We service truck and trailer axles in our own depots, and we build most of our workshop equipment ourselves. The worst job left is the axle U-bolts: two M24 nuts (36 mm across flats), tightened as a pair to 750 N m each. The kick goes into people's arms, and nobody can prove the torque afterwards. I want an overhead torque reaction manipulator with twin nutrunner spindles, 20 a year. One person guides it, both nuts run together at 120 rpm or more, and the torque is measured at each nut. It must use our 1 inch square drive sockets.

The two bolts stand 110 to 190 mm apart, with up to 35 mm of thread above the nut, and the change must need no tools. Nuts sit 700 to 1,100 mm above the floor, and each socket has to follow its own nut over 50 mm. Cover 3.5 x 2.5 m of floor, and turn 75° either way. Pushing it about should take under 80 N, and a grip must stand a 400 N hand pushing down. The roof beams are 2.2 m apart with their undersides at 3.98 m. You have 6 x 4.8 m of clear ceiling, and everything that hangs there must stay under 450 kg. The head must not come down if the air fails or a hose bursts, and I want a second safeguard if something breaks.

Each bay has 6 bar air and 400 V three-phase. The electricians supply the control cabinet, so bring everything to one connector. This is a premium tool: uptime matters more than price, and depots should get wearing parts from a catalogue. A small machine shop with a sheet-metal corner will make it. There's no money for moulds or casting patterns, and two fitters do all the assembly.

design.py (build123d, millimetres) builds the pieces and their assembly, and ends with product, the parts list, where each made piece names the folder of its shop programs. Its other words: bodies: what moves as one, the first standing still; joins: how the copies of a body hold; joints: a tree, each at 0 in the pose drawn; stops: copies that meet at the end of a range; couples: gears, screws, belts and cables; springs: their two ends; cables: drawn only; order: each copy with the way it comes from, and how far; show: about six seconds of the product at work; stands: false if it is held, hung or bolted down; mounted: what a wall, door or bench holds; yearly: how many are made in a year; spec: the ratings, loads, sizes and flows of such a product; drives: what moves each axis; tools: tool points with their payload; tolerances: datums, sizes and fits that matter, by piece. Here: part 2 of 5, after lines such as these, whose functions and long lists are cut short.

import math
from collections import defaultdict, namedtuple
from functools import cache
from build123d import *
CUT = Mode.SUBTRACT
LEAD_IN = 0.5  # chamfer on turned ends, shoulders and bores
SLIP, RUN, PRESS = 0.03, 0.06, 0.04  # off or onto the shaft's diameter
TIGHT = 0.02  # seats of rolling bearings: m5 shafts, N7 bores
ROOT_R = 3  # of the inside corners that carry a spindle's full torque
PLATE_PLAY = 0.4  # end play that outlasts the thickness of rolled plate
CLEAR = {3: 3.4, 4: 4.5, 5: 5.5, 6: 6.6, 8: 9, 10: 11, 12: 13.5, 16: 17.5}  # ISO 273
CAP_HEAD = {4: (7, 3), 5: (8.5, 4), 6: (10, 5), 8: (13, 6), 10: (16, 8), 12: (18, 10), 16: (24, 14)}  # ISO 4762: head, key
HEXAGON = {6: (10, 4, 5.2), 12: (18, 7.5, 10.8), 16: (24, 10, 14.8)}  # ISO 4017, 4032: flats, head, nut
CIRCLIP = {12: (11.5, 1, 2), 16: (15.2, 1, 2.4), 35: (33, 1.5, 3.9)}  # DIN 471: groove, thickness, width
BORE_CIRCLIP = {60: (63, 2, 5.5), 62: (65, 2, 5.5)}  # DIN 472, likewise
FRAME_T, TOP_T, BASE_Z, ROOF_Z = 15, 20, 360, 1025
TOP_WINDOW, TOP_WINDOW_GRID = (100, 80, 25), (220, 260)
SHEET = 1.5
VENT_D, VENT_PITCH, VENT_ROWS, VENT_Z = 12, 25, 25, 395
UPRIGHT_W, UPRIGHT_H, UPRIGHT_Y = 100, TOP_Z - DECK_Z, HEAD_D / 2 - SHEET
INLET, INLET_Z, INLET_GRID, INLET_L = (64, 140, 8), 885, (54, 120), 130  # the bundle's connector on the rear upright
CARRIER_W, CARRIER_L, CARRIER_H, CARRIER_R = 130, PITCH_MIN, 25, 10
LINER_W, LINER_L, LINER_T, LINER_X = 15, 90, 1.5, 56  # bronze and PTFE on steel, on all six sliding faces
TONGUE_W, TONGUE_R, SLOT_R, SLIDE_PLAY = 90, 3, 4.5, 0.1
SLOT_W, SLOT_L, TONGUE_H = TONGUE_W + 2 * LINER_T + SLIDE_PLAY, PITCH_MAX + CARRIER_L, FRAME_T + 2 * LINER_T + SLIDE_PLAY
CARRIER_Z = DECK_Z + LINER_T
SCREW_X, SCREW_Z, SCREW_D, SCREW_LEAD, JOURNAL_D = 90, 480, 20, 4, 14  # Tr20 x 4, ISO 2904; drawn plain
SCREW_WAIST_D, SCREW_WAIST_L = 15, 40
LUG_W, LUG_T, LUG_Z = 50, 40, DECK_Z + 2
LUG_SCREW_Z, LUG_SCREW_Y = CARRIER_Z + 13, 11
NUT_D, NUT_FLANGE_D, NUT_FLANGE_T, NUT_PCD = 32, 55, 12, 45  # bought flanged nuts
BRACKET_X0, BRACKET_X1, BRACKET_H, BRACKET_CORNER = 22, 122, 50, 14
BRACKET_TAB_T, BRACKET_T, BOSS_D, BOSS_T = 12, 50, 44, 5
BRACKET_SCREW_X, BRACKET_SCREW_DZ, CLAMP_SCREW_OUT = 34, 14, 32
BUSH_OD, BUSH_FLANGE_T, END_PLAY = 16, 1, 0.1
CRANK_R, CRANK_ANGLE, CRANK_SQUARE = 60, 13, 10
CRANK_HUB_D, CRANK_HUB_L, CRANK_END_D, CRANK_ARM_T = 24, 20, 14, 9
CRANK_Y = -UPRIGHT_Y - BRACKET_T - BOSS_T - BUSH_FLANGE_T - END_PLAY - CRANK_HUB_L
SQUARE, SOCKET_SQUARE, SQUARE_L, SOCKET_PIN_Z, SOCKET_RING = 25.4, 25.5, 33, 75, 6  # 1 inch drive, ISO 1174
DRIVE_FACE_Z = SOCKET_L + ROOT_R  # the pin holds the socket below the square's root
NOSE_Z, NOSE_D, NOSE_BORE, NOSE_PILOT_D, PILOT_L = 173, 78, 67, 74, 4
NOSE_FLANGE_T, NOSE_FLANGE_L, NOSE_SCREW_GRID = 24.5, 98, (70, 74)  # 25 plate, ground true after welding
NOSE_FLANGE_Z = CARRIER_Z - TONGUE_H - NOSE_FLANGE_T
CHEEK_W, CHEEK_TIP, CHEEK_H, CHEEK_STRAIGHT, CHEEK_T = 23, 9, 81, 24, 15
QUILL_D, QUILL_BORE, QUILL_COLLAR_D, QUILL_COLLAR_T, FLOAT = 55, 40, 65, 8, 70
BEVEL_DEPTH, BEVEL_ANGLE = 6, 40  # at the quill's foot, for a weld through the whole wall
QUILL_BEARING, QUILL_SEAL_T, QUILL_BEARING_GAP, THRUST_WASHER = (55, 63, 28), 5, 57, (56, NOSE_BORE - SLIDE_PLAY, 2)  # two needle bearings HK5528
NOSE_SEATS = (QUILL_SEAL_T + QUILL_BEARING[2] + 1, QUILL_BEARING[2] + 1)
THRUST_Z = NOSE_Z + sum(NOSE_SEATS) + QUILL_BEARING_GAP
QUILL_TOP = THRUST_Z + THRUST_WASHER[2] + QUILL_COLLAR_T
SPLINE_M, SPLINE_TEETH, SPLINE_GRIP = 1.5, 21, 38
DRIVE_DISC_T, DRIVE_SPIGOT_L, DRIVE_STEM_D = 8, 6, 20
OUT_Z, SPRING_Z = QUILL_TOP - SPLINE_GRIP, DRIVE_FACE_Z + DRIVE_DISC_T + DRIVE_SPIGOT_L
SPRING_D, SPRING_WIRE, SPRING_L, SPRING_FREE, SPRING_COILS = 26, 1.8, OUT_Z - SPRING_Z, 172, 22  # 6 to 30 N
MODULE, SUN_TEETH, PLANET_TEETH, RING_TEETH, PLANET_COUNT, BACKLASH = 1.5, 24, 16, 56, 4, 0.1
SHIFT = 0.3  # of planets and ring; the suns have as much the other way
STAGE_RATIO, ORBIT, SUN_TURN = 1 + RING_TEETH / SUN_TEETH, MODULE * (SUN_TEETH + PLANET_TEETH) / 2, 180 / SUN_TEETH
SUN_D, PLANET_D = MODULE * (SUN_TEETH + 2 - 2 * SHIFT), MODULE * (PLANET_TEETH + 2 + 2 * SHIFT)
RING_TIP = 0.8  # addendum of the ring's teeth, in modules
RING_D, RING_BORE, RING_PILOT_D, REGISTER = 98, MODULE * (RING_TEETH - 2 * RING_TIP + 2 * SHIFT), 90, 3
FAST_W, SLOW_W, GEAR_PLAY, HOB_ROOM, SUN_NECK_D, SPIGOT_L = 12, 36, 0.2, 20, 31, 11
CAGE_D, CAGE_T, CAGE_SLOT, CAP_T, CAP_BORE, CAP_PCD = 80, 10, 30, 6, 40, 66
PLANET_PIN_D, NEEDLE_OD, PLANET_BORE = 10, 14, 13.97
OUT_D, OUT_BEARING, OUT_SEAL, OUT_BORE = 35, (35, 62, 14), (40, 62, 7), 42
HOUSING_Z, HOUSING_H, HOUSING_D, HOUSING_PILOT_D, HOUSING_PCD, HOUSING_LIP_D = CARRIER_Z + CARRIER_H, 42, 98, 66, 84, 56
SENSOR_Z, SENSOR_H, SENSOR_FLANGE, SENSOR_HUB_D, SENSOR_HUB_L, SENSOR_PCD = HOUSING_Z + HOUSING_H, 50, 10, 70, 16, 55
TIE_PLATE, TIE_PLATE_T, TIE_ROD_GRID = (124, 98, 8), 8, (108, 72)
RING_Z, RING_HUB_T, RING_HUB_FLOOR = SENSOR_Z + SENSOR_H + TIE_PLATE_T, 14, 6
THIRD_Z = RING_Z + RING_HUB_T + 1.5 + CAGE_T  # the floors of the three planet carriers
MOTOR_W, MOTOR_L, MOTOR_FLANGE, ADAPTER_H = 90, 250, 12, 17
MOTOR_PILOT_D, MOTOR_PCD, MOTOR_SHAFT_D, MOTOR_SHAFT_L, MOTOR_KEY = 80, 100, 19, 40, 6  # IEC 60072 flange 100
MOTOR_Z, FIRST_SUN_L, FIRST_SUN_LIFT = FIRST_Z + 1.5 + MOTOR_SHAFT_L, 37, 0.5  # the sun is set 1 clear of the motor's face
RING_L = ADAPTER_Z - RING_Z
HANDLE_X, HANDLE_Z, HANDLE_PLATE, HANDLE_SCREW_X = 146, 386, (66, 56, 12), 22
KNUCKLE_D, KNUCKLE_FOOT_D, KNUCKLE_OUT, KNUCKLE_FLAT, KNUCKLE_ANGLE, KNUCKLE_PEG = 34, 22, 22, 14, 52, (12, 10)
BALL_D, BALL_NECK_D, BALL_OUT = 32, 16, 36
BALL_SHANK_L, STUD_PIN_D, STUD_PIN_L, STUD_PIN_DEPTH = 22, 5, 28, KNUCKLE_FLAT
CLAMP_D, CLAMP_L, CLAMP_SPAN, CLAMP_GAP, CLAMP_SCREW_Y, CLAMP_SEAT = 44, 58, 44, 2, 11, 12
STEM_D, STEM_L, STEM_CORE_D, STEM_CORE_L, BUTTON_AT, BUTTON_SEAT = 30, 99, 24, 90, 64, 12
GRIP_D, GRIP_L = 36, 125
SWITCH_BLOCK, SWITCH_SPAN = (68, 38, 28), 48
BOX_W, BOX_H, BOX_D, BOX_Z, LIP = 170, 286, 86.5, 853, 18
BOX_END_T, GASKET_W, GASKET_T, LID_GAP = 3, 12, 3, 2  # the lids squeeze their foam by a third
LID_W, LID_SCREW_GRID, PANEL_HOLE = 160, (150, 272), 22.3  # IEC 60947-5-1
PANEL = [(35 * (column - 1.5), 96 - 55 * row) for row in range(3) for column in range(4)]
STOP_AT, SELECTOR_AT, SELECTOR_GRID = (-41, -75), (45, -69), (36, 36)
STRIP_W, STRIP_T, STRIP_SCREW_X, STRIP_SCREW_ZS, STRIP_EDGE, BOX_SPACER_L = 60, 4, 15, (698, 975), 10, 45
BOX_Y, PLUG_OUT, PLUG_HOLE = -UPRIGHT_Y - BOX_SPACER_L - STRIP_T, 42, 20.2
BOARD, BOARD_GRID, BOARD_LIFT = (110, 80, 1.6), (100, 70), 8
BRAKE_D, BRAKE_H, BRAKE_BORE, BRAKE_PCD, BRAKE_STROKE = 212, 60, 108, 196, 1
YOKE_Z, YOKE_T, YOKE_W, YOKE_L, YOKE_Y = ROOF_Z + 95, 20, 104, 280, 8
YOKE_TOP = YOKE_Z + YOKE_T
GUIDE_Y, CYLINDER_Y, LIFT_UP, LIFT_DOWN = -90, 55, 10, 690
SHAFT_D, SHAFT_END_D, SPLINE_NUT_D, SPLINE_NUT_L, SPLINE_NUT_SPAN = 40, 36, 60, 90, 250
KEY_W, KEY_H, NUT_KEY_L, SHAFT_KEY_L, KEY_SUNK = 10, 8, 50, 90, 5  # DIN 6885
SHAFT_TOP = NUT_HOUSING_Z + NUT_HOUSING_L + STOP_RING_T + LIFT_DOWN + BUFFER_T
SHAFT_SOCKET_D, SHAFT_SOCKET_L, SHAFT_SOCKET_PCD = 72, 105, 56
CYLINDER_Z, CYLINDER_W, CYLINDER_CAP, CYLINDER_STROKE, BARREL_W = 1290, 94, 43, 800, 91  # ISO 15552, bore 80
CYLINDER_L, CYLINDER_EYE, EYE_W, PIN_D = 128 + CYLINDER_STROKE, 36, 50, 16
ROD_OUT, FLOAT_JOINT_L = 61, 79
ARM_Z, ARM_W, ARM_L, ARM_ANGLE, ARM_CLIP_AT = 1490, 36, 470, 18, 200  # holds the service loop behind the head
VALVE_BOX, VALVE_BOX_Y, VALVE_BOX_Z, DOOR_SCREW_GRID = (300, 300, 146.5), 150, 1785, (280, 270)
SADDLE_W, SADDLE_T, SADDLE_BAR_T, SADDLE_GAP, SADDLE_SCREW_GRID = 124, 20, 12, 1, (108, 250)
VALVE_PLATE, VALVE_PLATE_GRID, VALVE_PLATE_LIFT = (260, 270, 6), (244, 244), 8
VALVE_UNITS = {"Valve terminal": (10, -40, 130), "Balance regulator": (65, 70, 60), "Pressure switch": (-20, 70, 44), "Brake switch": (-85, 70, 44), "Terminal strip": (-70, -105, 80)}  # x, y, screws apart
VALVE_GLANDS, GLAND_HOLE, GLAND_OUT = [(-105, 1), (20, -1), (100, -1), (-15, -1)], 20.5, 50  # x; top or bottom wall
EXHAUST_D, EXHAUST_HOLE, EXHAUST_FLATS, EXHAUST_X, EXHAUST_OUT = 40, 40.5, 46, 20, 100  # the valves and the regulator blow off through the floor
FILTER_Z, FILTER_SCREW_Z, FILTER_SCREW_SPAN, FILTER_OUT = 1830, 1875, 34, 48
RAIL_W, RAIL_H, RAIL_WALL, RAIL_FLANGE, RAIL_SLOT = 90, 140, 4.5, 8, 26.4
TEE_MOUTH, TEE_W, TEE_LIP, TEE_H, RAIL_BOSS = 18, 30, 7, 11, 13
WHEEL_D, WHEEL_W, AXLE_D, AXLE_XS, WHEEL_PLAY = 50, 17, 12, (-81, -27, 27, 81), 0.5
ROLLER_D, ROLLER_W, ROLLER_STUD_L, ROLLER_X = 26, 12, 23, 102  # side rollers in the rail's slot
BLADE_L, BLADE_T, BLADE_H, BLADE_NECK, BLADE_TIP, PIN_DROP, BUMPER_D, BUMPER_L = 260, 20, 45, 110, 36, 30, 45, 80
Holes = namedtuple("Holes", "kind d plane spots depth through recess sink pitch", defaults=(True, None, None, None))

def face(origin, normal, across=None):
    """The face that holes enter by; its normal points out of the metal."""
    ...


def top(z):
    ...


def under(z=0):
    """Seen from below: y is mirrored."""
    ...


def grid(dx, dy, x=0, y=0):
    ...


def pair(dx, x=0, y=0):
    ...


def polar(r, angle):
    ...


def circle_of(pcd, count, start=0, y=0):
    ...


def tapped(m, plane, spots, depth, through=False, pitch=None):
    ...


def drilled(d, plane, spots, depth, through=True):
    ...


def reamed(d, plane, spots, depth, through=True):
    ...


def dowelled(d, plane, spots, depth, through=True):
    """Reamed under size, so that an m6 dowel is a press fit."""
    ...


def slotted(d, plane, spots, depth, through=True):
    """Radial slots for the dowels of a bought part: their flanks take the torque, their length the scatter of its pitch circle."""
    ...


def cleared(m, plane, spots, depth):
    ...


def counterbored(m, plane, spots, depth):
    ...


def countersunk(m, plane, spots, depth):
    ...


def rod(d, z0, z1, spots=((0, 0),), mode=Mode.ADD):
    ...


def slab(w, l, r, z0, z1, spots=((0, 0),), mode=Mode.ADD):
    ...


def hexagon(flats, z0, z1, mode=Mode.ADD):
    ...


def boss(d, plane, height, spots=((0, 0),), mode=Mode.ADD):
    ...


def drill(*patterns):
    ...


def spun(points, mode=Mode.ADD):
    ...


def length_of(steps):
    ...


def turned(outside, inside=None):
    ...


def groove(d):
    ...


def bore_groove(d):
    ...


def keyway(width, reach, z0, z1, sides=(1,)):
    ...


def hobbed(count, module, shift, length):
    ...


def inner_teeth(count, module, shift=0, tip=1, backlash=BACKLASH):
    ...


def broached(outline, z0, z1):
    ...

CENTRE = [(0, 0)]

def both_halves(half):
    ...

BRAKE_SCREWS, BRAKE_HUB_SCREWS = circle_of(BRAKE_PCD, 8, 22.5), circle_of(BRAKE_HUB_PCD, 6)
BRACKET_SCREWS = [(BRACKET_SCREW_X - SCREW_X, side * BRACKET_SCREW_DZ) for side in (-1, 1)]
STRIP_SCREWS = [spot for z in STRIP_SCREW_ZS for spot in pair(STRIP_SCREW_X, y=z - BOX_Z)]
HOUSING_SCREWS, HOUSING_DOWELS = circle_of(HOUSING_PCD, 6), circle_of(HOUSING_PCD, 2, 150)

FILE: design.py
CARRIER_HOLES = [tapped(8, top(CARRIER_H), HOUSING_SCREWS, 18), reamed(HOUSING_PILOT_D, top(CARRIER_H), CENTRE, CARRIER_H + TONGUE_H),
                 tapped(10, under(-TONGUE_H), grid(*NOSE_SCREW_GRID), 24), reamed(NOSE_PILOT_D, under(-TONGUE_H), CENTRE, PILOT_L + 1),
                 tapped(8, face((CARRIER_W / 2, 0, LUG_SCREW_Z - CARRIER_Z), (1, 0, 0)), pair(LUG_SCREW_Y), 13), reamed(8, top(CARRIER_H), HOUSING_DOWELS, 10, False)]


def make_spindle_carrier():
    with BuildPart() as part:
        slab(CARRIER_W, CARRIER_L, CARRIER_R, 0, CARRIER_H)
        slab(TONGUE_W, CARRIER_L, TONGUE_R, -TONGUE_H, 0)
        drill(*CARRIER_HOLES)
    return part.part


NUT_HOLES, LUG_DROP = circle_of(NUT_PCD, 6), SCREW_Z - LUG_Z
NUT_SCREWS = NUT_HOLES[1:3] + NUT_HOLES[4:]  # the flange's other two holes lie on the lug's edges and stay empty
LUG_HOLES = [tapped(6, top(LUG_T), NUT_SCREWS, 15), tapped(6, under(), NUT_SCREWS, 15), reamed(NUT_D, top(LUG_T), CENTRE, LUG_T),
             cleared(8, face((LUG_W / 2, LUG_SCREW_Z - SCREW_Z, LUG_T / 2), (1, 0, 0), (0, 0, 1)), pair(LUG_SCREW_Y), LUG_W)]


def make_nut_lug():
    with BuildPart() as part:
        slab(LUG_W, LUG_DROP + NUT_FLANGE_D / 2, 3, 0, LUG_T, [(0, (NUT_FLANGE_D / 2 - LUG_DROP) / 2)])
        drill(*LUG_HOLES)
    return part.part


PITCH_NUT = [(NUT_D - RUN, 32), (NUT_FLANGE_D, NUT_FLANGE_T)], [(SCREW_D, 32 + NUT_FLANGE_T)]
PITCH_NUT_L = length_of(PITCH_NUT[0])
PITCH_NUT_HOLES = [drilled(7, top(PITCH_NUT_L), NUT_HOLES, NUT_FLANGE_T)]


def pitch_nut():
    with BuildPart() as part:
        turned(*PITCH_NUT)
        drill(*PITCH_NUT_HOLES)
    return part.part


SHOULDER_YS = (-UPRIGHT_Y + BUSH_FLANGE_T + END_PLAY, UPRIGHT_Y - 2 * (FRAME_T + PLATE_PLAY) - BUSH_FLANGE_T)  # the crank block locates it
PITCH_SCREW = [(JOURNAL_D - RUN, SHOULDER_YS[0] - CRANK_Y), (SCREW_D, -SHOULDER_YS[0] - SCREW_WAIST_L / 2), (SCREW_WAIST_D, SCREW_WAIST_L),
               (SCREW_D, SHOULDER_YS[1] - SCREW_WAIST_L / 2), (JOURNAL_D - RUN, FRAME_T + 3)]
SCREW_THREADS = [(length_of(PITCH_SCREW[:k]), length_of(PITCH_SCREW[: k + 1])) for k in (1, 3)]  # right hand, left hand


def squared(size, d, length):
    with BuildSketch() as waste:
        Circle(d)
        Rectangle(size, size, mode=CUT)
    extrude(waste.sketch, length, mode=CUT)


def make_pitch_screw():
    with BuildPart() as part:
        turned(PITCH_SCREW)
        squared(CRANK_SQUARE - RUN, JOURNAL_D, CRANK_HUB_L)
    return part.part


BRACKET_LEFT, BRACKET_STEP = BRACKET_X0 - SCREW_X, UPRIGHT_W / 2 - SCREW_X
CRANK_BLOCK_HOLES = [cleared(8, top(BRACKET_TAB_T), BRACKET_SCREWS, BRACKET_TAB_T), reamed(BUSH_OD, top(BRACKET_T + BOSS_T), CENTRE, BRACKET_T + BOSS_T),
                     tapped(6, face((0, BRACKET_H / 2, CLAMP_SCREW_OUT), (0, 1, 0)), CENTRE, BRACKET_H / 2 - BUSH_OD / 2 + 1, True)]
SCREW_BRACKET_HOLES = [cleared(8, top(FRAME_T), BRACKET_SCREWS, FRAME_T), reamed(BUSH_OD, top(FRAME_T), CENTRE, FRAME_T)]


def bracket_outline():
    with BuildSketch() as outline:
        with Locations((BRACKET_LEFT, 0)):
            Rectangle(BRACKET_X1 - BRACKET_X0, BRACKET_H, align=(Align.MIN, Align.CENTER))
        chamfer(outline.vertices().group_by(Axis.X)[-1], BRACKET_CORNER)
        fillet(outline.vertices(), 3)
    return outline.sketch


def make_crank_block():
    with BuildPart() as part:
        extrude(bracket_outline(), BRACKET_T)
        slab(BRACKET_STEP - BRACKET_LEFT, BRACKET_H, 0, BRACKET_TAB_T, BRACKET_T, [((BRACKET_STEP + BRACKET_LEFT) / 2, 0)], CUT)
        rod(BOSS_D, BRACKET_T, BRACKET_T + BOSS_T)
        drill(*CRANK_BLOCK_HOLES)
    return part.part


def make_screw_bracket():
    with BuildPart() as part:
        extrude(bracket_outline(), FRAME_T)
        drill(*SCREW_BRACKET_HOLES)
    return part.part


CRANK_HOLES = [tapped(6, top(CRANK_ARM_T), [(CRANK_R, 0)], CRANK_ARM_T, True),
               tapped(5, face((-CRANK_HUB_D / 2, 0, CRANK_HUB_L / 2), (-1, 0, 0)), CENTRE, (CRANK_HUB_D - CRANK_SQUARE) / 2, True)]


def make_crank():
    with BuildPart() as part:
        with BuildSketch():
            tangent = math.degrees(math.acos((CRANK_HUB_D - CRANK_END_D) / 2 / CRANK_R))
            (a, b), (c, d) = polar(CRANK_HUB_D / 2, tangent), polar(CRANK_END_D / 2, tangent)
            with BuildLine():
                ThreePointArc((a, b), (-CRANK_HUB_D / 2, 0), (a, -b))
                Line((a, -b), (CRANK_R + c, -d))
                ThreePointArc((CRANK_R + c, -d), (CRANK_R + CRANK_END_D / 2, 0), (CRANK_R + c, d))
                Line((CRANK_R + c, d), (a, b))
            make_face()
        extrude(amount=CRANK_ARM_T)
        rod(CRANK_HUB_D, CRANK_ARM_T, CRANK_HUB_L)
        slab(CRANK_SQUARE, CRANK_SQUARE, 0, 0, CRANK_HUB_L, mode=CUT)
        drill(*CRANK_HOLES)
    return part.part


# ---------------------------------------------------------------- nose and spindle

NOSE_L = NOSE_FLANGE_Z + NOSE_FLANGE_T + PILOT_L - NOSE_Z
NOSE_SEAT_D = QUILL_BEARING[1] - 1.5 * TIGHT  # N6
NOSE_SLEEVE = ([(NOSE_D, NOSE_FLANGE_Z - NOSE_Z), (NOSE_PILOT_D - RUN, NOSE_FLANGE_T + PILOT_L)],
               [(NOSE_SEAT_D, NOSE_SEATS[0]), (QUILL_D + 4, QUILL_BEARING_GAP), (NOSE_SEAT_D, NOSE_SEATS[1]), (NOSE_BORE, NOSE_Z + NOSE_L - THRUST_Z)])
NOSE_SLEEVE_HOLES = [tapped(6, face((0, NOSE_D / 2, NOSE_SEATS[0] + QUILL_BEARING_GAP / 2), (0, 1, 0)), CENTRE, (NOSE_D - QUILL_D) / 2, True)]  # grease nipple


def make_nose_sleeve():
    with BuildPart() as part:
        turned(*NOSE_SLEEVE)
        drill(*NOSE_SLEEVE_HOLES)
    return part.part


NOSE_FLANGE_HOLES = [counterbored(10, top(NOSE_FLANGE_T), grid(*NOSE_SCREW_GRID), NOSE_FLANGE_T), reamed(NOSE_PILOT_D, top(NOSE_FLANGE_T), CENTRE, NOSE_FLANGE_T)]


def make_nose_flange():
    """It also keeps the carrier down on the base plate."""
    with BuildPart() as part:
        slab(CARRIER_W, NOSE_FLANGE_L, 3, 0, NOSE_FLANGE_T)
        drill(*NOSE_FLANGE_HOLES)
    return part.part


def make_nose_cheek():
    with BuildPart() as part:
        with BuildSketch():
            Polygon((0, 0), (0, -CHEEK_H), (CHEEK_TIP, -CHEEK_H), (CHEEK_W, -CHEEK_STRAIGHT), (CHEEK_W, 0), align=None)
        extrude(amount=CHEEK_T)
    return part.part


QUILL_Z, DRIVE_END_Z = DRIVE_FACE_Z + DRIVE_DISC_T, DRIVE_FACE_Z - SQUARE_L
QUILL_L = QUILL_TOP - QUILL_Z
QUILL = [(QUILL_D - SLIP, QUILL_L - QUILL_COLLAR_T), (QUILL_COLLAR_D, QUILL_COLLAR_T)], [(SPLINE_M * (SPLINE_TEETH - 2) - 0.5, QUILL_L)]
QUILL_HOLLOW = reamed(QUILL_BORE, under(), CENTRE, QUILL_L - SPLINE_GRIP)


def weld_bevel(r):
    """(r, z) of its root, and of its toe at radius r."""
    root = QUILL_D / 2 - BEVEL_DEPTH
    return [(root, 0), (r, (r - root) * math.tan(math.radians(BEVEL_ANGLE)))]


def make_quill():
    """A tube, so that the broach passes; it is the inner race of both needle bearings."""
    with BuildPart() as part:
        turned(*QUILL)
        spun([*weld_bevel(QUILL_D / 2), (QUILL_D / 2, 0)], CUT)
        drill(QUILL_HOLLOW)
        broached(inner_teeth(SPLINE_TEETH, SPLINE_M), QUILL_L - SPLINE_GRIP, QUILL_L)
    return part.part


DRIVE_END = [(33, SQUARE_L), (QUILL_D - 2 * GEAR_PLAY, DRIVE_DISC_T), (QUILL_BORE - SLIP, DRIVE_SPIGOT_L), (DRIVE_STEM_D, SPRING_L - FLOAT)]
DRIVE_END_HOLES = [drilled(6.5, face((SQUARE / 2, 0, SOCKET_PIN_Z - DRIVE_END_Z), (1, 0, 0)), CENTRE, SQUARE)]


def make_drive_end():
    """It closes the quill; its stem guides the spring and ends the float on the output shaft."""
    with BuildPart() as part:
        turned(DRIVE_END)
        fillet(part.edges().filter_by(GeomType.CIRCLE).filter_by_position(Axis.Z, SQUARE_L - ROOT_R, SQUARE_L + ROOT_R).sort_by(SortBy.RADIUS)[0], ROOT_R)
        for plane in (Plane.XZ, Plane.YZ):
            with BuildSketch(plane):
                with Locations(*pair((SQUARE - SLIDE_PLAY + QUILL_D) / 2)):
                    RectangleRounded(QUILL_D, 2 * SQUARE_L, ROOT_R)
            extrude(amount=QUILL_D, both=True, mode=CUT)
        drill(*DRIVE_END_HOLES)
    return part.part


OUT_SEAT_D, OUT_GROOVE = OUT_BEARING[1] - TIGHT, bore_groove(OUT_BEARING[1])
BEARING_HOUSING = ([(HOUSING_PILOT_D - RUN, PILOT_L), (HOUSING_D, HOUSING_H)],
                   [(HOUSING_LIP_D, PILOT_L), (OUT_SEAT_D, 2 * OUT_BEARING[2]), OUT_GROOVE, (OUT_SEAT_D, HOUSING_H - 2 * OUT_BEARING[2] - OUT_GROOVE[1])])
FLANGE_DOWELS = circle_of(HOUSING_PCD, 2, 30)  # in the torque sensor's flange
BEARING_HOUSING_HOLES = [cleared(8, top(PILOT_L + HOUSING_H), HOUSING_SCREWS, HOUSING_H), dowelled(8, top(PILOT_L + HOUSING_H), HOUSING_DOWELS, HOUSING_H),
                         slotted(8, top(PILOT_L + HOUSING_H), FLANGE_DOWELS, 10, False)]


def make_bearing_housing():
    """Its bore centres the torque sensor, whose two dowels stand in slots."""
    with BuildPart() as part:
        turned(*BEARING_HOUSING)
        drill(*BEARING_HOUSING_HOLES)
    return part.part


SENSOR_SCREWS, SENSOR_DOWELS, TIE_RODS = circle_of(SENSOR_PCD, 6), circle_of(SENSOR_PCD, 2, 90), grid(*TIE_ROD_GRID)


def hub_holes(t):
    """For the torque sensor's hub: its screws, a hole for the dowel that locates, and a slot for the other."""
    return [cleared(8, top(t), SENSOR_SCREWS, t), reamed(8, top(t), SENSOR_DOWELS[:1], t), slotted(8, top(t), SENSOR_DOWELS[1:], t)]


TIE_PLATE_HOLES = [*hub_holes(TIE_PLATE_T), tapped(6, top(TIE_PLATE_T), TIE_RODS, TIE_PLATE_T, True)]


def make_tie_plate():
    """On the torque sensor's hub; the tie rods draw the ring gear down onto it."""
    with BuildPart() as part:
        slab(*TIE_PLATE, 0, TIE_PLATE_T)
        rod(OUT_BORE, 0, TIE_PLATE_T, mode=CUT)
        drill(*TIE_PLATE_HOLES)
    return part.part


RING_HUB = [(MODULE * (RING_TEETH + 2 + 2 * SHIFT), RING_HUB_T)], [(OUT_BORE, RING_HUB_FLOOR), (SENSOR_HUB_D + 2, RING_HUB_T - RING_HUB_FLOOR)]
RING_HUB_HOLES = hub_holes(RING_HUB_FLOOR)


def make_ring_hub():
    """Its teeth hold the ring gear, and pass the reaction to the torque sensor."""
    with BuildPart() as part:
        turned(*RING_HUB)
        hobbed(RING_TEETH, MODULE, SHIFT, RING_HUB_T)
        drill(*RING_HUB_HOLES)
    return part.part


PLANETS = circle_of(2 * ORBIT, PLANET_COUNT)
CAP_SCREWS, CAP_DOWELS = circle_of(CAP_PCD, PLANET_COUNT, 53), circle_of(CAP_PCD, PLANET_COUNT, 38)  # the dowels pass the cap's half of the torque to the posts
SLOW_ROOM = SLOW_W + 2 * GEAR_PLAY


def bush_seat(floor):
    return reamed(BUSH_OD, top(floor), CENTRE, SPIGOT_L + 1, False)


SPLINE_L, OUT_CLIP_Z = SPLINE_GRIP + FLOAT + 2, HOUSING_Z - groove(OUT_D)[1]
OUTPUT_SHAFT = [(SPLINE_M * (SPLINE_TEETH + 2), SPLINE_L), (27.5, HOB_ROOM), (OUT_D, OUT_CLIP_Z - OUT_Z - SPLINE_L - HOB_ROOM), groove(OUT_D), (OUT_D + TIGHT, 2 * OUT_BEARING[2]),
                (OUT_SEAL[0], THIRD_Z - CAGE_T - HOUSING_Z - 2 * OUT_BEARING[2]), (CAGE_D, CAGE_T + SLOW_ROOM)]
OUTPUT_FLOOR = THIRD_Z - OUT_Z
OUTPUT_HOLES = [dowelled(PLANET_PIN_D, top(OUTPUT_FLOOR), PLANETS, CAGE_T), bush_seat(OUTPUT_FLOOR),
                tapped(4, top(OUTPUT_FLOOR + SLOW_ROOM), CAP_SCREWS, 12), dowelled(6, top(OUTPUT_FLOOR + SLOW_ROOM), CAP_DOWELS, 11, False)]


def make_output_shaft():
    """The third stage's planet carrier, in one piece with its splined shaft; two slots across leave four posts between the planets."""
    with BuildPart() as part:
        turned(OUTPUT_SHAFT)
        fillet(part.edges().filter_by(GeomType.CIRCLE).group_by(SortBy.RADIUS)[0], ROOT_R)
        hobbed(SPLINE_TEETH, SPLINE_M, 0, SPLINE_L + ROOT_R)
        for slot in ((CAGE_D, CAGE_SLOT), (CAGE_SLOT, CAGE_D)):
            slab(*slot, 0, OUTPUT_FLOOR, OUTPUT_FLOOR + SLOW_ROOM, mode=CUT)
        drill(*OUTPUT_HOLES)
    return part.part


def carrier_blank(sun_width):
    return [(JOURNAL_D - RUN, SPIGOT_L), (SUN_D, sun_width), (SUN_NECK_D, HOB_ROOM), (CAGE_D, CAGE_T)]


def carrier_holes(sun_width):
    """The second carrier also has the seat of the bush in which the first one runs."""
    floor = length_of(carrier_blank(sun_width))
    return [dowelled(PLANET_PIN_D, top(floor), circle_of(2 * ORBIT, PLANET_COUNT, -SUN_TURN), CAGE_T), *[bush_seat(floor)] * (sun_width == SLOW_W)]


def sun_carrier(sun_width):
    """A planet carrier in one piece with the next stage's sun; its spigot runs in that stage's carrier."""
    with BuildPart() as part:
        turned(carrier_blank(sun_width))
        hobbed(SUN_TEETH, MODULE, -SHIFT, SPIGOT_L + sun_width)
        drill(*carrier_holes(sun_width))
    return part.part


def make_first_carrier():
    return sun_carrier(FAST_W)


def make_second_carrier():
    return sun_carrier(SLOW_W)


OUTPUT_CAP_HOLES = [countersunk(4, top(CAP_T), CAP_SCREWS, CAP_T), reamed(PLANET_PIN_D, top(CAP_T), PLANETS, CAP_T), reamed(6, top(CAP_T), CAP_DOWELS, CAP_T)]
CARRIER_CAP_HOLES = [dowelled(PLANET_PIN_D, top(CAP_T), PLANETS, CAP_T)]


def cage_cap(holes):
    with BuildPart() as part:
        rod(CAGE_D, 0, CAP_T)
        rod(CAP_BORE, 0, CAP_T, mode=CUT)
        drill(*holes)
    return part.part


def make_output_cap():
    return cage_cap(OUTPUT_CAP_HOLES)


def make_carrier_cap():
    return cage_cap(CARRIER_CAP_HOLES)


def planet_blank(width):
    return [(PLANET_D, width)], [(PLANET_BORE, width)]


def planet(width):
    with BuildPart() as part:
        turned(*planet_blank(width))
        hobbed(PLANET_TEETH, MODULE, SHIFT, width)
    return part.part


def make_narrow_planet():
    return planet(FAST_W)


def make_wide_planet():
    return planet(SLOW_W)


FIRST_SUN = [(SUN_D, FAST_W), (SUN_NECK_D, FIRST_SUN_L - FAST_W)], [(MOTOR_SHAFT_D, FIRST_SUN_L)]
SUN_KEYWAY_R = MOTOR_SHAFT_D / 2 + 2.8  # DIN 6885
FIRST_SUN_HOLES = [tapped(5, face((-SUN_NECK_D / 2, 0, FIRST_SUN_L - 12), (-1, 0, 0)), CENTRE, 7, True)]


def make_first_sun():
    with BuildPart() as part:
        turned(*FIRST_SUN)
        hobbed(SUN_TEETH, MODULE, -SHIFT, FAST_W)
        keyway(MOTOR_KEY, SUN_KEYWAY_R, 0, FIRST_SUN_L)
        drill(*FIRST_SUN_HOLES)
    return part.part


RING_GEAR = [(RING_D, RING_L)], [(RING_BORE - 0.25, RING_L - REGISTER - 0.5), (RING_PILOT_D, REGISTER + 0.5)]


def ring_teeth():
    return inner_teeth(RING_TEETH, MODULE, SHIFT, RING_TIP)


def make_ring_gear():
    with BuildPart() as part:
        turned(*RING_GEAR)
        broached(ring_teeth(), 0, RING_L)
    return part.part


MOTOR_SCREWS = circle_of(MOTOR_PCD, 4, 45)
ADAPTER_HOLES = [tapped(6, top(ADAPTER_H), MOTOR_SCREWS, 12), cleared(6, top(ADAPTER_H), TIE_RODS, ADAPTER_H),
                 reamed(MOTOR_PILOT_D, top(ADAPTER_H), CENTRE, REGISTER + 1), drilled(OUT_BORE, top(ADAPTER_H), CENTRE, ADAPTER_H + REGISTER)]


def make_motor_adapter():
    with BuildPart() as part:
        slab(*TIE_PLATE, 0, ADAPTER_H)
        rod(RING_PILOT_D - RUN, -REGISTER, 0)
        drill(*ADAPTER_HOLES)
    return part.part


def make_float_spring():
    with BuildPart() as part:
        rod(SPRING_D, 0, SPRING_L)
        rod(SPRING_D - 2 * SPRING_WIRE, 0, SPRING_L, mode=CUT)
    return part.part


# ---------------------------------------------------------------- handles

HANDLE_PLATE_HOLES = [counterbored(8, top(HANDLE_PLATE[2]), pair(HANDLE_SCREW_X, y=BASE_Z + FRAME_T / 2 - HANDLE_Z), HANDLE_PLATE[2]),
                      reamed(KNUCKLE_PEG[0], top(HANDLE_PLATE[2]), CENTRE, HANDLE_PLATE[2])]


def make_handle_plate():
    with BuildPart() as part:
        slab(*HANDLE_PLATE[:2], 2, 0, HANDLE_PLATE[2])
        drill(*HANDLE_PLATE_HOLES)
    return part.part

def stud_pin_hole(d, z, fit=dowelled):
    """Across a round piece that is d thick there."""
    return fit(STUD_PIN_D, face((0, d / 2, z), (0, 1, 0)), CENTRE, d)


KNUCKLE = [(KNUCKLE_PEG[0] - RUN, KNUCKLE_PEG[1]), (KNUCKLE_FOOT_D, KNUCKLE_OUT)]
KNUCKLE_SEAT = Plane(Pos(0, 0, length_of(KNUCKLE)) * Rot(0, KNUCKLE_ANGLE, 0) * Pos(0, 0, KNUCKLE_FLAT))
KNUCKLE_HOLES = [reamed(BALL_NECK_D, KNUCKLE_SEAT, CENTRE, BALL_SHANK_L + 1, False), stud_pin_hole(KNUCKLE_D, length_of(KNUCKLE))]


def make_knuckle():
    with BuildPart() as part:
        turned(KNUCKLE)
        with Locations((0, 0, length_of(KNUCKLE))):
            Sphere(KNUCKLE_D / 2, rotation=(0, 0, 180))
        boss(KNUCKLE_D, KNUCKLE_SEAT, KNUCKLE_D, mode=CUT)
        drill(*KNUCKLE_HOLES)
    return part.part


BALL_STUD = [(BALL_NECK_D - SLIP, BALL_SHANK_L + BALL_OUT)]
BALL_STUD_HOLES = [stud_pin_hole(BALL_NECK_D, BALL_SHANK_L - STUD_PIN_DEPTH, reamed)]


def make_ball_stud():
    with BuildPart() as part:
        turned(BALL_STUD)
        with Locations((0, 0, length_of(BALL_STUD))):
            Sphere(BALL_D / 2)
        drill(*BALL_STUD_HOLES)
    return part.part


CLAMP_SCREWS = grid(0, 2 * CLAMP_SCREW_Y)[:2]
BALL_CLAMP_HOLES = [tapped(8, top(-CLAMP_GAP / 2), CLAMP_SCREWS, CLAMP_D / 2 - CLAMP_GAP, True)]
CLAMP_CAP_HOLES = [Holes("drill", CLEAR[8], under(-CLAMP_D / 2), CLAMP_SCREWS, CLAMP_D / 2 - CLAMP_GAP / 2, recess=(14, CLAMP_D / 2 - CLAMP_SEAT))]


def clamp_half(holes):
    """Two screws at 30 N m draw the halves onto both balls with 20 kN each; the seats are blasted and left dry, and slip at 130 N m."""
    with BuildPart() as part:
        Cylinder(CLAMP_D / 2, CLAMP_L, rotation=(0, -90, 0))
        chamfer(part.edges().filter_by(GeomType.CIRCLE), LEAD_IN)
        split(bisect_by=Plane.XY.offset(-CLAMP_GAP / 2), keep=Keep.BOTTOM)
        with Locations(*pair(CLAMP_SPAN / 2)):
            Sphere(BALL_D / 2, rotation=(0, -90, 0), mode=CUT)
        drill(*holes)
    return part.part


def make_ball_clamp():
    return clamp_half(BALL_CLAMP_HOLES)


def make_clamp_cap():
    return clamp_half(CLAMP_CAP_HOLES)


HANDLE_STEM = [(STEM_D, STEM_L), (STEM_CORE_D + 2 * PRESS, STEM_CORE_L)]  # the core is knurled for the grip
BUTTON_FACE, BUTTON_THREAD, LEAD_HOLE = face((BUTTON_SEAT, 0, BUTTON_AT), (1, 0, 0)), 14, 6
STEM_SCREW_FACE, STEM_SCREW_SEAT_D = face((0, STEM_D / 2 - 1, STUD_PIN_DEPTH), (0, 1, 0)), 10
HANDLE_STEM_HOLES = [reamed(BALL_NECK_D, under(), CENTRE, BALL_SHANK_L + 1), tapped(12, BUTTON_FACE, CENTRE, BUTTON_THREAD, pitch=1),
                     drilled(LEAD_HOLE, BUTTON_FACE, CENTRE, BUTTON_SEAT + STEM_D / 2), cleared(5, STEM_SCREW_FACE, CENTRE, 8),
                     tapped(5, face((0, -STEM_D / 2, STUD_PIN_DEPTH), (0, -1, 0)), CENTRE, 8, True)]
BUTTON_RECESS_D = 20


def make_handle_stem():
    with BuildPart() as part:
        turned(HANDLE_STEM)
        boss(BUTTON_RECESS_D, BUTTON_FACE, STEM_D, mode=CUT)
        boss(STEM_SCREW_SEAT_D, STEM_SCREW_FACE, STEM_D, mode=CUT)
        drill(*HANDLE_STEM_HOLES)
    return part.part


GRIP = [(GRIP_D, GRIP_L)], [(STEM_CORE_D, STEM_CORE_L + 2), (0, GRIP_L - STEM_CORE_L - 2)]
GRIP_EDGE = 3


def make_grip():
    with BuildPart() as part:
        rod(GRIP_D, 0, GRIP_L)
        fillet(part.edges().filter_by(GeomType.CIRCLE), GRIP_EDGE)
        drill(reamed(STEM_CORE_D, under(), CENTRE, GRIP[1][0][1]))
    return part.part


SWITCH_FACE = face((0, SWITCH_BLOCK[1] / 2, SWITCH_BLOCK[2] / 2), (0, 1, 0))
SWITCH_BLOCK_HOLES = [tapped(12, SWITCH_FACE, pair(SWITCH_SPAN / 2), BUTTON_THREAD, pitch=1), drilled(LEAD_HOLE, SWITCH_FACE, pair(SWITCH_SPAN / 2), SWITCH_BLOCK[1]),
                      tapped(4, face((0, -SWITCH_BLOCK[1] / 2, 6), (0, -1, 0)), CENTRE, 5, True), reamed(STEM_D + 0.1, top(SWITCH_BLOCK[2]), CENTRE, SWITCH_BLOCK[2])]


def make_switch_block():
    with BuildPart() as part:
        with BuildSketch() as outline:
            Rectangle(*SWITCH_BLOCK[:2])
            fillet(outline.vertices().group_by(Axis.Y)[0], 6)
            fillet(outline.vertices().group_by(Axis.Y)[-1], 1.5)
        extrude(amount=SWITCH_BLOCK[2])
        drill(*SWITCH_BLOCK_HOLES)
    return part.part


# ---------------------------------------------------------------- boxes

BEND_R, CLINCH_HOLE = SHEET, 4.2
FOLD = BEND_R + SHEET


def channel(width, height, depth):
    """A back on z = 0 and two sides with lips; the ends are welded on."""
    with BuildSketch(Plane.XZ) as section:
        with Locations((0, depth / 2)):
            RectangleRounded(width, depth, FOLD)
            RectangleRounded(width - 2 * SHEET, depth - 2 * SHEET, BEND_R, mode=CUT)
        with Locations((0, depth)):
            Rectangle(width - 2 * LIP, depth, mode=CUT)
    extrude(section.sketch, height / 2 - BOX_END_T, both=True)


def box_end(width, depth, hole=0, spots=()):
    """y = 0 lies on the box's back."""
    with BuildPart() as part:
        slab(width, depth, FOLD, 0, BOX_END_T, [(0, depth / 2)])
        if spots:
            rod(hole, 0, BOX_END_T, spots, CUT)
    return part.part


BUTTON_BOX_HOLES = [drilled(CLINCH_HOLE, top(BOX_D), grid(*LID_SCREW_GRID), SHEET), drilled(CLINCH_HOLE, top(SHEET), grid(*BOARD_GRID), SHEET),
                    cleared(6, top(SHEET), STRIP_SCREWS[2:], SHEET)]


def make_button_box():
    with BuildPart() as part:
        channel(BOX_W, BOX_H, BOX_D)
        drill(*BUTTON_BOX_HOLES)
    return part.part


def make_button_box_top():
    return box_end(BOX_W, BOX_D)


def make_button_box_floor():
    return box_end(BOX_W, BOX_D, PLUG_HOLE, [(0, PLUG_OUT)])


def make_button_lid():
    with BuildPart() as part:
        slab(LID_W, BOX_H, 2, 0, SHEET)
        drill(drilled(PANEL_HOLE, top(SHEET), [*PANEL, STOP_AT], SHEET), drilled(10, top(SHEET), [SELECTOR_AT], SHEET),
              cleared(4, top(SHEET), grid(*SELECTOR_GRID, *SELECTOR_AT), SHEET), drilled(4, top(SHEET), grid(*LID_SCREW_GRID), SHEET))
    return part.part


def make_box_strip():
    with BuildPart() as part:
        slab(STRIP_W, STRIP_SCREW_ZS[1] - STRIP_SCREW_ZS[0] + 2 * STRIP_EDGE, 2, 0, STRIP_T, [(0, sum(STRIP_SCREW_ZS) / 2 - BOX_Z)])
        drill(cleared(6, top(STRIP_T), STRIP_SCREWS, STRIP_T))
    return part.part


def make_terminal_board():
    with BuildPart() as part:
        slab(*BOARD[:2], 0, 0, BOARD[2])
        drill(drilled(3.2, top(BOARD[2]), grid(*BOARD_GRID), BOARD[2]))
    return part.part


VALVE_SIDE = face((-VALVE_BOX[0] / 2, 0, GLAND_OUT), (-1, 0, 0), (0, 0, 1))
VALVE_BOX_HOLES = [drilled(CLINCH_HOLE, top(VALVE_BOX[2]), grid(*DOOR_SCREW_GRID), SHEET), cleared(6, top(SHEET), grid(*SADDLE_SCREW_GRID), SHEET),
                   cleared(5, top(SHEET), grid(*VALVE_PLATE_GRID), SHEET), cleared(5, VALVE_SIDE, pair(FILTER_SCREW_SPAN / 2, y=FILTER_SCREW_Z - VALVE_BOX_Z), SHEET),
                   drilled(GLAND_HOLE, VALVE_SIDE, [(0, FILTER_Z - VALVE_BOX_Z)], SHEET)]


def make_valve_box():
    with BuildPart() as part:
        channel(*VALVE_BOX)
        drill(*VALVE_BOX_HOLES)
    return part.part


def valve_box_end(wall):
    return box_end(VALVE_BOX[0], VALVE_BOX[2], GLAND_HOLE, [(-x, GLAND_OUT) for x, end in VALVE_GLANDS if end == wall])


def make_valve_box_top():
    return valve_box_end(1)


def make_valve_box_floor():
    floor = valve_box_end(-1)
    with BuildPart() as part:
        add(floor)
        rod(EXHAUST_HOLE, 0, BOX_END_T, [(-EXHAUST_X, EXHAUST_OUT)], CUT)
    return part.part


def make_valve_door():
    with BuildPart() as part:
        slab(VALVE_BOX[0] - 2 * FOLD, VALVE_BOX[1], 2, 0, SHEET)
        drill(drilled(4, top(SHEET), grid(*DOOR_SCREW_GRID), SHEET))
    return part.part


VALVE_PLATE_HOLES = [tapped(5, top(VALVE_PLATE[2]), grid(*VALVE_PLATE_GRID), VALVE_PLATE[2], True),
                     tapped(4, top(VALVE_PLATE[2]), [spot for x, y, span in VALVE_UNITS.values() for spot in pair(span / 2, x, y)], VALVE_PLATE[2], True)]


def make_valve_plate():
    with BuildPart() as part:
        slab(*VALVE_PLATE[:2], 4, 0, VALVE_PLATE[2])
        drill(*VALVE_PLATE_HOLES)
    return part.part


SADDLE_BACK, SADDLE_TIP, SADDLE_SCREWS = VALVE_BOX_Y - CYLINDER_Y, SADDLE_GAP - BARREL_W / 2, pair(SADDLE_SCREW_GRID[0] / 2)
SADDLE_HOLES = [tapped(6, face((0, y, SADDLE_T / 2), (0, side, 0)), SADDLE_SCREWS, 17) for y, side in ((SADDLE_BACK, 1), (SADDLE_TIP, -1))]
SADDLE_BAR_HOLES = [cleared(6, top(SADDLE_BAR_T), SADDLE_SCREWS, SADDLE_BAR_T)]


def make_box_saddle():
    """A fork round the cylinder's barrel; a bar across its tips draws it tight."""
    with BuildPart() as part:
        slab(SADDLE_W, SADDLE_BACK - SADDLE_TIP, 2, 0, SADDLE_T, [(0, (SADDLE_BACK + SADDLE_TIP) / 2)])
        slab(BARREL_W + SADDLE_GAP, 2 * BARREL_W, 10, 0, SADDLE_T, [(0, -BARREL_W / 2)], CUT)
        drill(*SADDLE_HOLES)
    return part.part


ARM_TURN = Rot(0, 0, -ARM_ANGLE)
LOOP_ARM_HOLES = [SADDLE_HOLES[1], tapped(6, Plane(ARM_TURN * Pos(0, ARM_CLIP_AT, SADDLE_T)), CENTRE, 12), tapped(6, Plane(ARM_TURN * Location(face((0, ARM_L, SADDLE_T / 2), (0, 1, 0)))), CENTRE, 12)]


def make_loop_arm():
    """A fork like the saddles', with an arm from whose tip the bundle hangs clear of the head."""
    with BuildPart() as part:
        with BuildSketch():
            with Locations((0, SADDLE_TIP)):
                RectangleRounded(SADDLE_W, SADDLE_W, 2, align=(Align.CENTER, Align.MIN))
            with Locations(ARM_TURN):
                Rectangle(ARM_W, ARM_L, align=(Align.CENTER, Align.MIN))
        extrude(amount=SADDLE_T)
        slab(BARREL_W + SADDLE_GAP, 2 * BARREL_W, 10, 0, SADDLE_T, [(0, -BARREL_W / 2)], CUT)
        drill(*LOOP_ARM_HOLES)
    return part.part


def make_saddle_bar():
    with BuildPart() as part:
        slab(SADDLE_W, SADDLE_T, 0, 0, SADDLE_BAR_T)
        drill(*SADDLE_BAR_HOLES)
    return part.part




def ring(bore, d, length):
    with BuildPart() as part:
        rod(d, 0, length)
        rod(bore, 0, length, mode=CUT)
    return part.part


def screw(standard, m, length):
    with BuildPart() as part:
        rod(m, -length, 0)
        chamfer(part.edges().sort_by(Axis.Z)[0], min(0.12 * m, 0.6))
        if standard == "ISO4762":
            rod(CAP_HEAD[m][0], 0, m)
            chamfer(part.edges().sort_by(Axis.Z)[-1], m / 12)
            hexagon(CAP_HEAD[m][1], 0.45 * m, m, CUT)
        elif standard == "ISO7380":
            spun([(0, 0), (0.95 * m, 0), (0.95 * m, 0.08 * m), (0.86 * m, 0.22 * m), (0.4 * m, 0.55 * m), (0, 0.55 * m)])
            hexagon(0.62 * m, 0.2 * m, m, CUT)
        elif standard == "ISO10642":
            spun([(0, 0), (0, -0.62 * m), (m / 2, -0.62 * m), (1.12 * m, 0)])
            hexagon(0.62 * m, -0.4 * m, 0, CUT)
        elif standard == "ISO4017":
            hexagon(HEXAGON[m][0], 0, HEXAGON[m][1])
        elif standard == "ISO4026":
            hexagon(m / 2, -m / 2, 0, CUT)
    return part.part


def nut(m, flats, height):
    with BuildPart() as part:
        hexagon(flats, 0, height)
        rod(m, 0, height, mode=CUT)
    return part.part


def lock_nut(m):
    flats, _, height = HEXAGON[m]
    with BuildPart() as part:
        hexagon(flats, 0, height)
        rod(0.9 * flats, height, height + 0.3 * m)
        rod(m, 0, 2 * height, mode=CUT)
    return part.part


def stepped(outside, inside=None):
    with BuildPart() as part:
        turned(outside, inside)
    return part.part


def circlip(d):
    root, thickness, width = CIRCLIP[d]
    with BuildPart() as part:
        rod(root + 2 * width, 0, thickness)  # lugs
        rod(root, 0, thickness, mode=CUT)
        keyway(d / 8, d, 0, thickness)
    return part.part


def bore_circlip(d):
    root, thickness, width = BORE_CIRCLIP[d]
    with BuildPart() as part:
        rod(root, 0, thickness)
        rod(root - 2 * width, 0, thickness, mode=CUT)
        keyway(d / 4, d, 0, thickness)
    return part.part


def bearing_ring(size, inner):
    bore, d, width = size
    middle = bore + 0.35 * (d - bore)
    return ring(bore, middle, width) if inner else ring(middle + 0.06, d, width)


def taper_cup():
    with BuildPart() as part:
        spun([(28.25, 0), (34, 0), (34, 14.5), (31.85, 14.5)])
    return part.part


def taper_cone():
    with BuildPart() as part:
        spun([(20, 0), (23, 0), (23, 2), (28.7, 2), (31.8, 14.5), (27, 16), (27, 19), (20, 19)])
    return part.part


def lip_seal(bore, d, width):
    with BuildPart() as part:
        spun([(bore / 2 + 1.5, 0), (d / 2, 0), (d / 2, width), (d / 2 - 1.5, width), (d / 2 - 1.5, 2), (bore / 2 + 2.5, 2),
              (bore / 2 + 2.5, width - 0.5), (bore / 2 + 1.5, width - 0.5), (bore / 2, width - 2), (bore / 2 + 1.5, 2)])
    return part.part


def quill_seal():
    bore, d = QUILL_D - SLIP, QUILL_BEARING[1]
    with BuildPart() as part:
        spun([(bore / 2 + 1, 0), (d / 2, 0), (d / 2, QUILL_SEAL_T), (d / 2 - 1.5, QUILL_SEAL_T), (d / 2 - 1.5, 1.5), (bore / 2 + 1.5, 1.5), (bore / 2 + 1, QUILL_SEAL_T - 0.5), (bore / 2, QUILL_SEAL_T - 2)])
    return part.part


def flanged_bush():
    with BuildPart() as part:
        rod(22, 0, BUSH_FLANGE_T)
        rod(BUSH_OD, -11, 0)
        rod(JOURNAL_D, -11, BUSH_FLANGE_T, mode=CUT)
    return part.part


def key_shape(width, length, x0, x1, z, mode=Mode.ADD):
    with BuildSketch(Plane.YZ.offset(x0)) as outline:
        with Locations((0, z)):
            SlotOverall(length, width, rotation=90)
    extrude(outline.sketch, x1 - x0, mode=mode)


def parallel_key(length):
    with BuildPart() as part:
        key_shape(KEY_W, length, 0, KEY_H, 0)
    return part.part


def slot_nut():
    with BuildPart() as part:
        slab(36, TEE_W - 1, 0, -TEE_H + 1, 0)
        slab(36, TEE_MOUTH - 0.4, 0, 0, TEE_LIP - 1)
        rod(16, -TEE_H, TEE_LIP, mode=CUT)
    return part.part


def wheel():
    return stepped([(18, 1), (WHEEL_D, WHEEL_W - 1)], [(AXLE_D, WHEEL_W)])


def bumper():
    with BuildPart() as part:
        rod(BUMPER_D, 0, BUMPER_L)
        fillet(part.edges().sort_by(Axis.Z)[-1], 3)
        rod(8, -12, 0)
    return part.part


def side_roller():
    with BuildPart() as part:
        rod(10, -ROLLER_STUD_L, 0)
        rod(17, 0, 0.6)
        rod(ROLLER_D, 0.6, 0.6 + ROLLER_W)
        hexagon(4, ROLLER_W - 4, ROLLER_W + 1, CUT)
    return part.part


FESTOON_DROP, FESTOON_WHEEL_D, FESTOON_NECK, BUNDLE_D, HEAD_CABLE_D = 70, 14, RAIL_SLOT - 1, 38, 28
CLIP_W, CLIP_BAND, CLIP_TAB, CLIP_REACH, LUG_PALM = 20, 2.5, 2, 14, 1.7


def cable_ring():
    """The neck through the rail's slot, and under it the ring that grips the bundle."""
    slab(24, 10, 0, 26 - FESTOON_DROP, -4)
    slab(24, FESTOON_NECK, 0, -4, RAIL_FLANGE)
    side = face((0, -6, -FESTOON_DROP), (0, 1, 0))
    boss(60, side, 12)
    boss(BUNDLE_D + 2, side, 12, mode=CUT)


def cable_trolley():
    with BuildPart() as part:
        cable_ring()
        slab(60, FESTOON_NECK, 0, -4, RAIL_FLANGE + FESTOON_WHEEL_D - 2)
        slab(60, 44, 0, -4, -WHEEL_PLAY)
        for side in (-1, 1):
            boss(FESTOON_WHEEL_D, face((0, side * FESTOON_NECK / 2, RAIL_FLANGE + FESTOON_WHEEL_D / 2), (0, side, 0)), 12, pair(22))
    return part.part


def end_clamp():
    with BuildPart() as part:
        cable_ring()
        for z in (-6, RAIL_FLANGE):
            slab(40, 44, 0, z, z + 6)
    return part.part


def clip_centre(d):
    return d / 2 + CLIP_REACH, 0, d / 2 + CLIP_BAND


def cable_clip(d):
    """Its screw is at the origin, and the cable runs along y."""
    x, _, z = clip_centre(d)
    with BuildPart() as part:
        slab(x + 12, CLIP_W, 0, 0, CLIP_TAB, [(x / 2 - 2, 0)])
        side = face((x, -CLIP_W / 2, z), (0, 1, 0))
        boss(d + 2 * CLIP_BAND - 0.2, side, CLIP_W)
        boss(d, side, CLIP_W, mode=CUT)
        rod(6.4, 0, CLIP_TAB, mode=CUT)
    return part.part


def earth_lug():
    with BuildPart() as part:
        slab(16, 10, 3, 0, LUG_PALM, [(3, 0)])
        mouth = face((18, 0, 2.8), (1, 0, 0))
        boss(5.5, mouth, -9)
        boss(3.8, mouth, -7, mode=CUT)
        rod(6.4, 0, LUG_PALM, mode=CUT)
    return part.part


TIE_W, TIE_BAND, TIE_HEAD, TIE_WEB = 3.6, 1.2, 5, VENT_PITCH - VENT_D + 0.8
SIDE_SLEEVE_D, SIDE_SLEEVE_OUT, BOX_CABLE_D, BOX_CABLE_OUT, HANDLE_CABLE_D = 30, 30, 16, 16, 7


def cable_tie(d, out):
    """Through two vents of a guard, whose outer face is y = 0, and round a cable that stands out before it."""
    with BuildPart() as part:
        with BuildSketch():
            for band, mode in ((TIE_BAND, Mode.ADD), (0, CUT)):
                Polygon(*both_halves([(d / 2 + band, -out), (TIE_WEB / 2 + band, SHEET + band)]), align=None, mode=mode)
                with Locations((0, -out)):
                    Circle(d / 2 + band, mode=mode)
            with Locations((0, -out - (d + TIE_HEAD) / 2 - TIE_BAND / 2)):
                Rectangle(TIE_HEAD, TIE_HEAD)
        extrude(amount=TIE_W / 2, both=True)
    return part.part


def guard_tie():
    """Likewise, round a cable behind the guard."""
    depth = SHEET + HANDLE_CABLE_D
    with BuildPart() as part:
        slab(TIE_WEB + 2 * TIE_BAND, depth + 2 * TIE_BAND, TIE_BAND, -TIE_W / 2, TIE_W / 2, [(0, depth / 2)])
        slab(TIE_HEAD, TIE_HEAD, 0.5, -TIE_HEAD / 2, TIE_HEAD / 2, [(-TIE_HEAD / 2, -TIE_HEAD / 2)])
        slab(TIE_WEB, depth, 0, -TIE_HEAD, TIE_HEAD, [(0, depth / 2)], CUT)
    return part.part


def window_edging():
    width, length, r = TOP_WINDOW
    with BuildPart() as part:
        slab(width, length, r, -SHEET, TOP_T)
        slab(width + 10, length + 10, r + 5, TOP_T, TOP_T + SHEET)
        slab(width - 2 * SHEET, length - 2 * SHEET, r - SHEET, -SHEET, TOP_T + SHEET, mode=CUT)
    return part.part


def supply_connector():
    with BuildPart() as part:
        slab(140, 64, 4, -8, 0)
        slab(120, 56, 10, -100, -8)
        rod(52, -130, -100)
    return part.part


def inlet_socket():
    with BuildPart() as part:
        slab(*INLET[:2], 4, 0, INLET[2])
        slab(44, 112, 6, INLET[2], 30)
        rod(CLEAR[4], 0, INLET[2], grid(*INLET_GRID), CUT)
    return part.part


def inlet_plug():
    with BuildPart() as part:
        slab(44, 112, 6, 30, INLET_L - 30)
        rod(40, INLET_L - 30, INLET_L)
    return part.part


def gasket(width, height, screws):
    with BuildPart() as part:
        slab(width, height, 2, -GASKET_T, 0)
        slab(width - 2 * GASKET_W, height - 2 * GASKET_W, 0, -GASKET_T, 0, mode=CUT)
        rod(4, -GASKET_T, 0, grid(*screws), CUT)
    return part.part


def liner():
    with BuildPart() as part:
        slab(LINER_W, LINER_L, 0, 0, LINER_T)
    return part.part


def grease_nipple():
    with BuildPart() as part:
        rod(6, -5.5, 0)
        hexagon(7, 0, 3)
        spun([(0, 3), (2.5, 3), (2.5, 5), (3.25, 6), (3.25, 7.5), (2, 10), (0, 10)])
    return part.part


SHAFT_L, SHAFT_KEY_Z, BALL_TRACKS = SHAFT_TOP - YOKE_TOP, 50, circle_of(SHAFT_D + 1, 6, 30)
SHAFT_THREADS = [tapped(12, end, CENTRE, 28) for end in (under(), top(SHAFT_L))]


def spline_shaft():
    with BuildPart() as part:
        turned([(SHAFT_END_D - SLIP, SHAFT_SOCKET_L), (SHAFT_D, SHAFT_L - SHAFT_SOCKET_L)])
        rod(5, SHAFT_SOCKET_L, SHAFT_L, BALL_TRACKS, CUT)
        for side in (-1, 1):
            key_shape(KEY_W, SHAFT_KEY_L, side * (SHAFT_END_D / 2 - KEY_SUNK), side * SHAFT_D, SHAFT_KEY_Z, CUT)
        drill(*SHAFT_THREADS)
    return part.part


def spline_nut():
    with BuildPart() as part:
        turned([(SPLINE_NUT_D - SLIP, SPLINE_NUT_L)], [(SHAFT_D + 0.6, SPLINE_NUT_L)])
        rod(4.96, 5, SPLINE_NUT_L - 5, BALL_TRACKS)
        key_shape(KEY_W, NUT_KEY_L, SPLINE_NUT_D / 2 - KEY_SUNK, SPLINE_NUT_D, SPLINE_NUT_L / 2, CUT)
    return part.part


SADDLE_ZS = [VALVE_BOX_Z + side * SADDLE_SCREW_GRID[1] / 2 for side in (-1, 1)]
PORT_ZS, PORT_D = (CYLINDER_CAP / 2, CYLINDER_L - CYLINDER_CAP / 2), 16.66  # G3/8
CYLINDER_THREADS = [Holes("tap", PORT_D, face((-CYLINDER_W / 2, 0, z), (-1, 0, 0)), CENTRE, 10, pitch=1.337) for z in PORT_ZS]


def lift_cylinder():
    with BuildPart() as part:
        slab(BARREL_W, BARREL_W, 11, CYLINDER_CAP, CYLINDER_L - CYLINDER_CAP)
        slab(5, 8, 0, CYLINDER_CAP, CYLINDER_L - CYLINDER_CAP, grid(40, BARREL_W), CUT)  # sensor slots
        slab(8, 5, 0, CYLINDER_CAP, CYLINDER_L - CYLINDER_CAP, grid(BARREL_W, 40), CUT)
        for z in (0, CYLINDER_L - CYLINDER_CAP):
            slab(CYLINDER_W, CYLINDER_W, 9, z, z + CYLINDER_CAP)
        rod(45, -34, 0)
        rod(14, 0, 10, grid(72, 72), CUT)
        slab(EYE_W, 34, 0, CYLINDER_L, CYLINDER_L + CYLINDER_EYE)
        eye = face((-EYE_W / 2, 0, CYLINDER_L + CYLINDER_EYE), (1, 0, 0))
        boss(34, eye, EYE_W)
        boss(PIN_D, eye, EYE_W, mode=CUT)
        rod(80, CYLINDER_CAP, CYLINDER_L - CYLINDER_CAP, mode=CUT)
        rod(25.2, -34, CYLINDER_CAP, mode=CUT)
        drill(*CYLINDER_THREADS)
    return part.part


def lift_rod():
    piston_top = CYLINDER_L - CYLINDER_CAP - (ROD_OUT - 46)
    with BuildPart() as part:
        rod(79.8, piston_top - 42, piston_top)
        rod(25, -ROD_OUT, piston_top)
        rod(20, -ROD_OUT - 40, -ROD_OUT)
    return part.part


def floating_joint():
    with BuildPart() as part:
        rod(38, 0, 44)
        hexagon(30, 44, FLOAT_JOINT_L)
        rod(12, 0, 22, mode=CUT)
        rod(20, FLOAT_JOINT_L - 33, FLOAT_JOINT_L, mode=CUT)
    return part.part


def blocking_valve():
    with BuildPart() as part:
        rod(PORT_D, -8, 0)
        hexagon(20, 0, 6)
        rod(18, 6, 22)
    return part.part


RUPTURE_VALVE_L = 26


def rupture_valve():
    with BuildPart() as part:
        rod(PORT_D, -8, 0)
        hexagon(22, 0, RUPTURE_VALVE_L)
        rod(PORT_D, RUPTURE_VALVE_L - 10, RUPTURE_VALVE_L, mode=CUT)
    return part.part


def silencer():
    with BuildPart() as part:
        rod(PORT_D, -8, 0)
        hexagon(19, 0, 3)
        rod(15, 3, 4)
    return part.part


TOP_SWITCH = (BARREL_W / 2 - 2, 20, CYLINDER_L - 2 * CYLINDER_CAP)


def reed_switch(x, y, z):
    with BuildPart() as part:
        slab(4, 5, 0, z, z + 26, [(x, y)])
    return part.part


BRAKE_PORT, BRAKE_HUB_Z = face((0, BRAKE_D / 2, 8), (0, 1, 0)), YOKE_Z - ROOF_Z
BRAKE_THREADS = tapped(8, under(), BRAKE_SCREWS, 20), tapped(10, top(BRAKE_HUB_Z), BRAKE_HUB_SCREWS, 22)
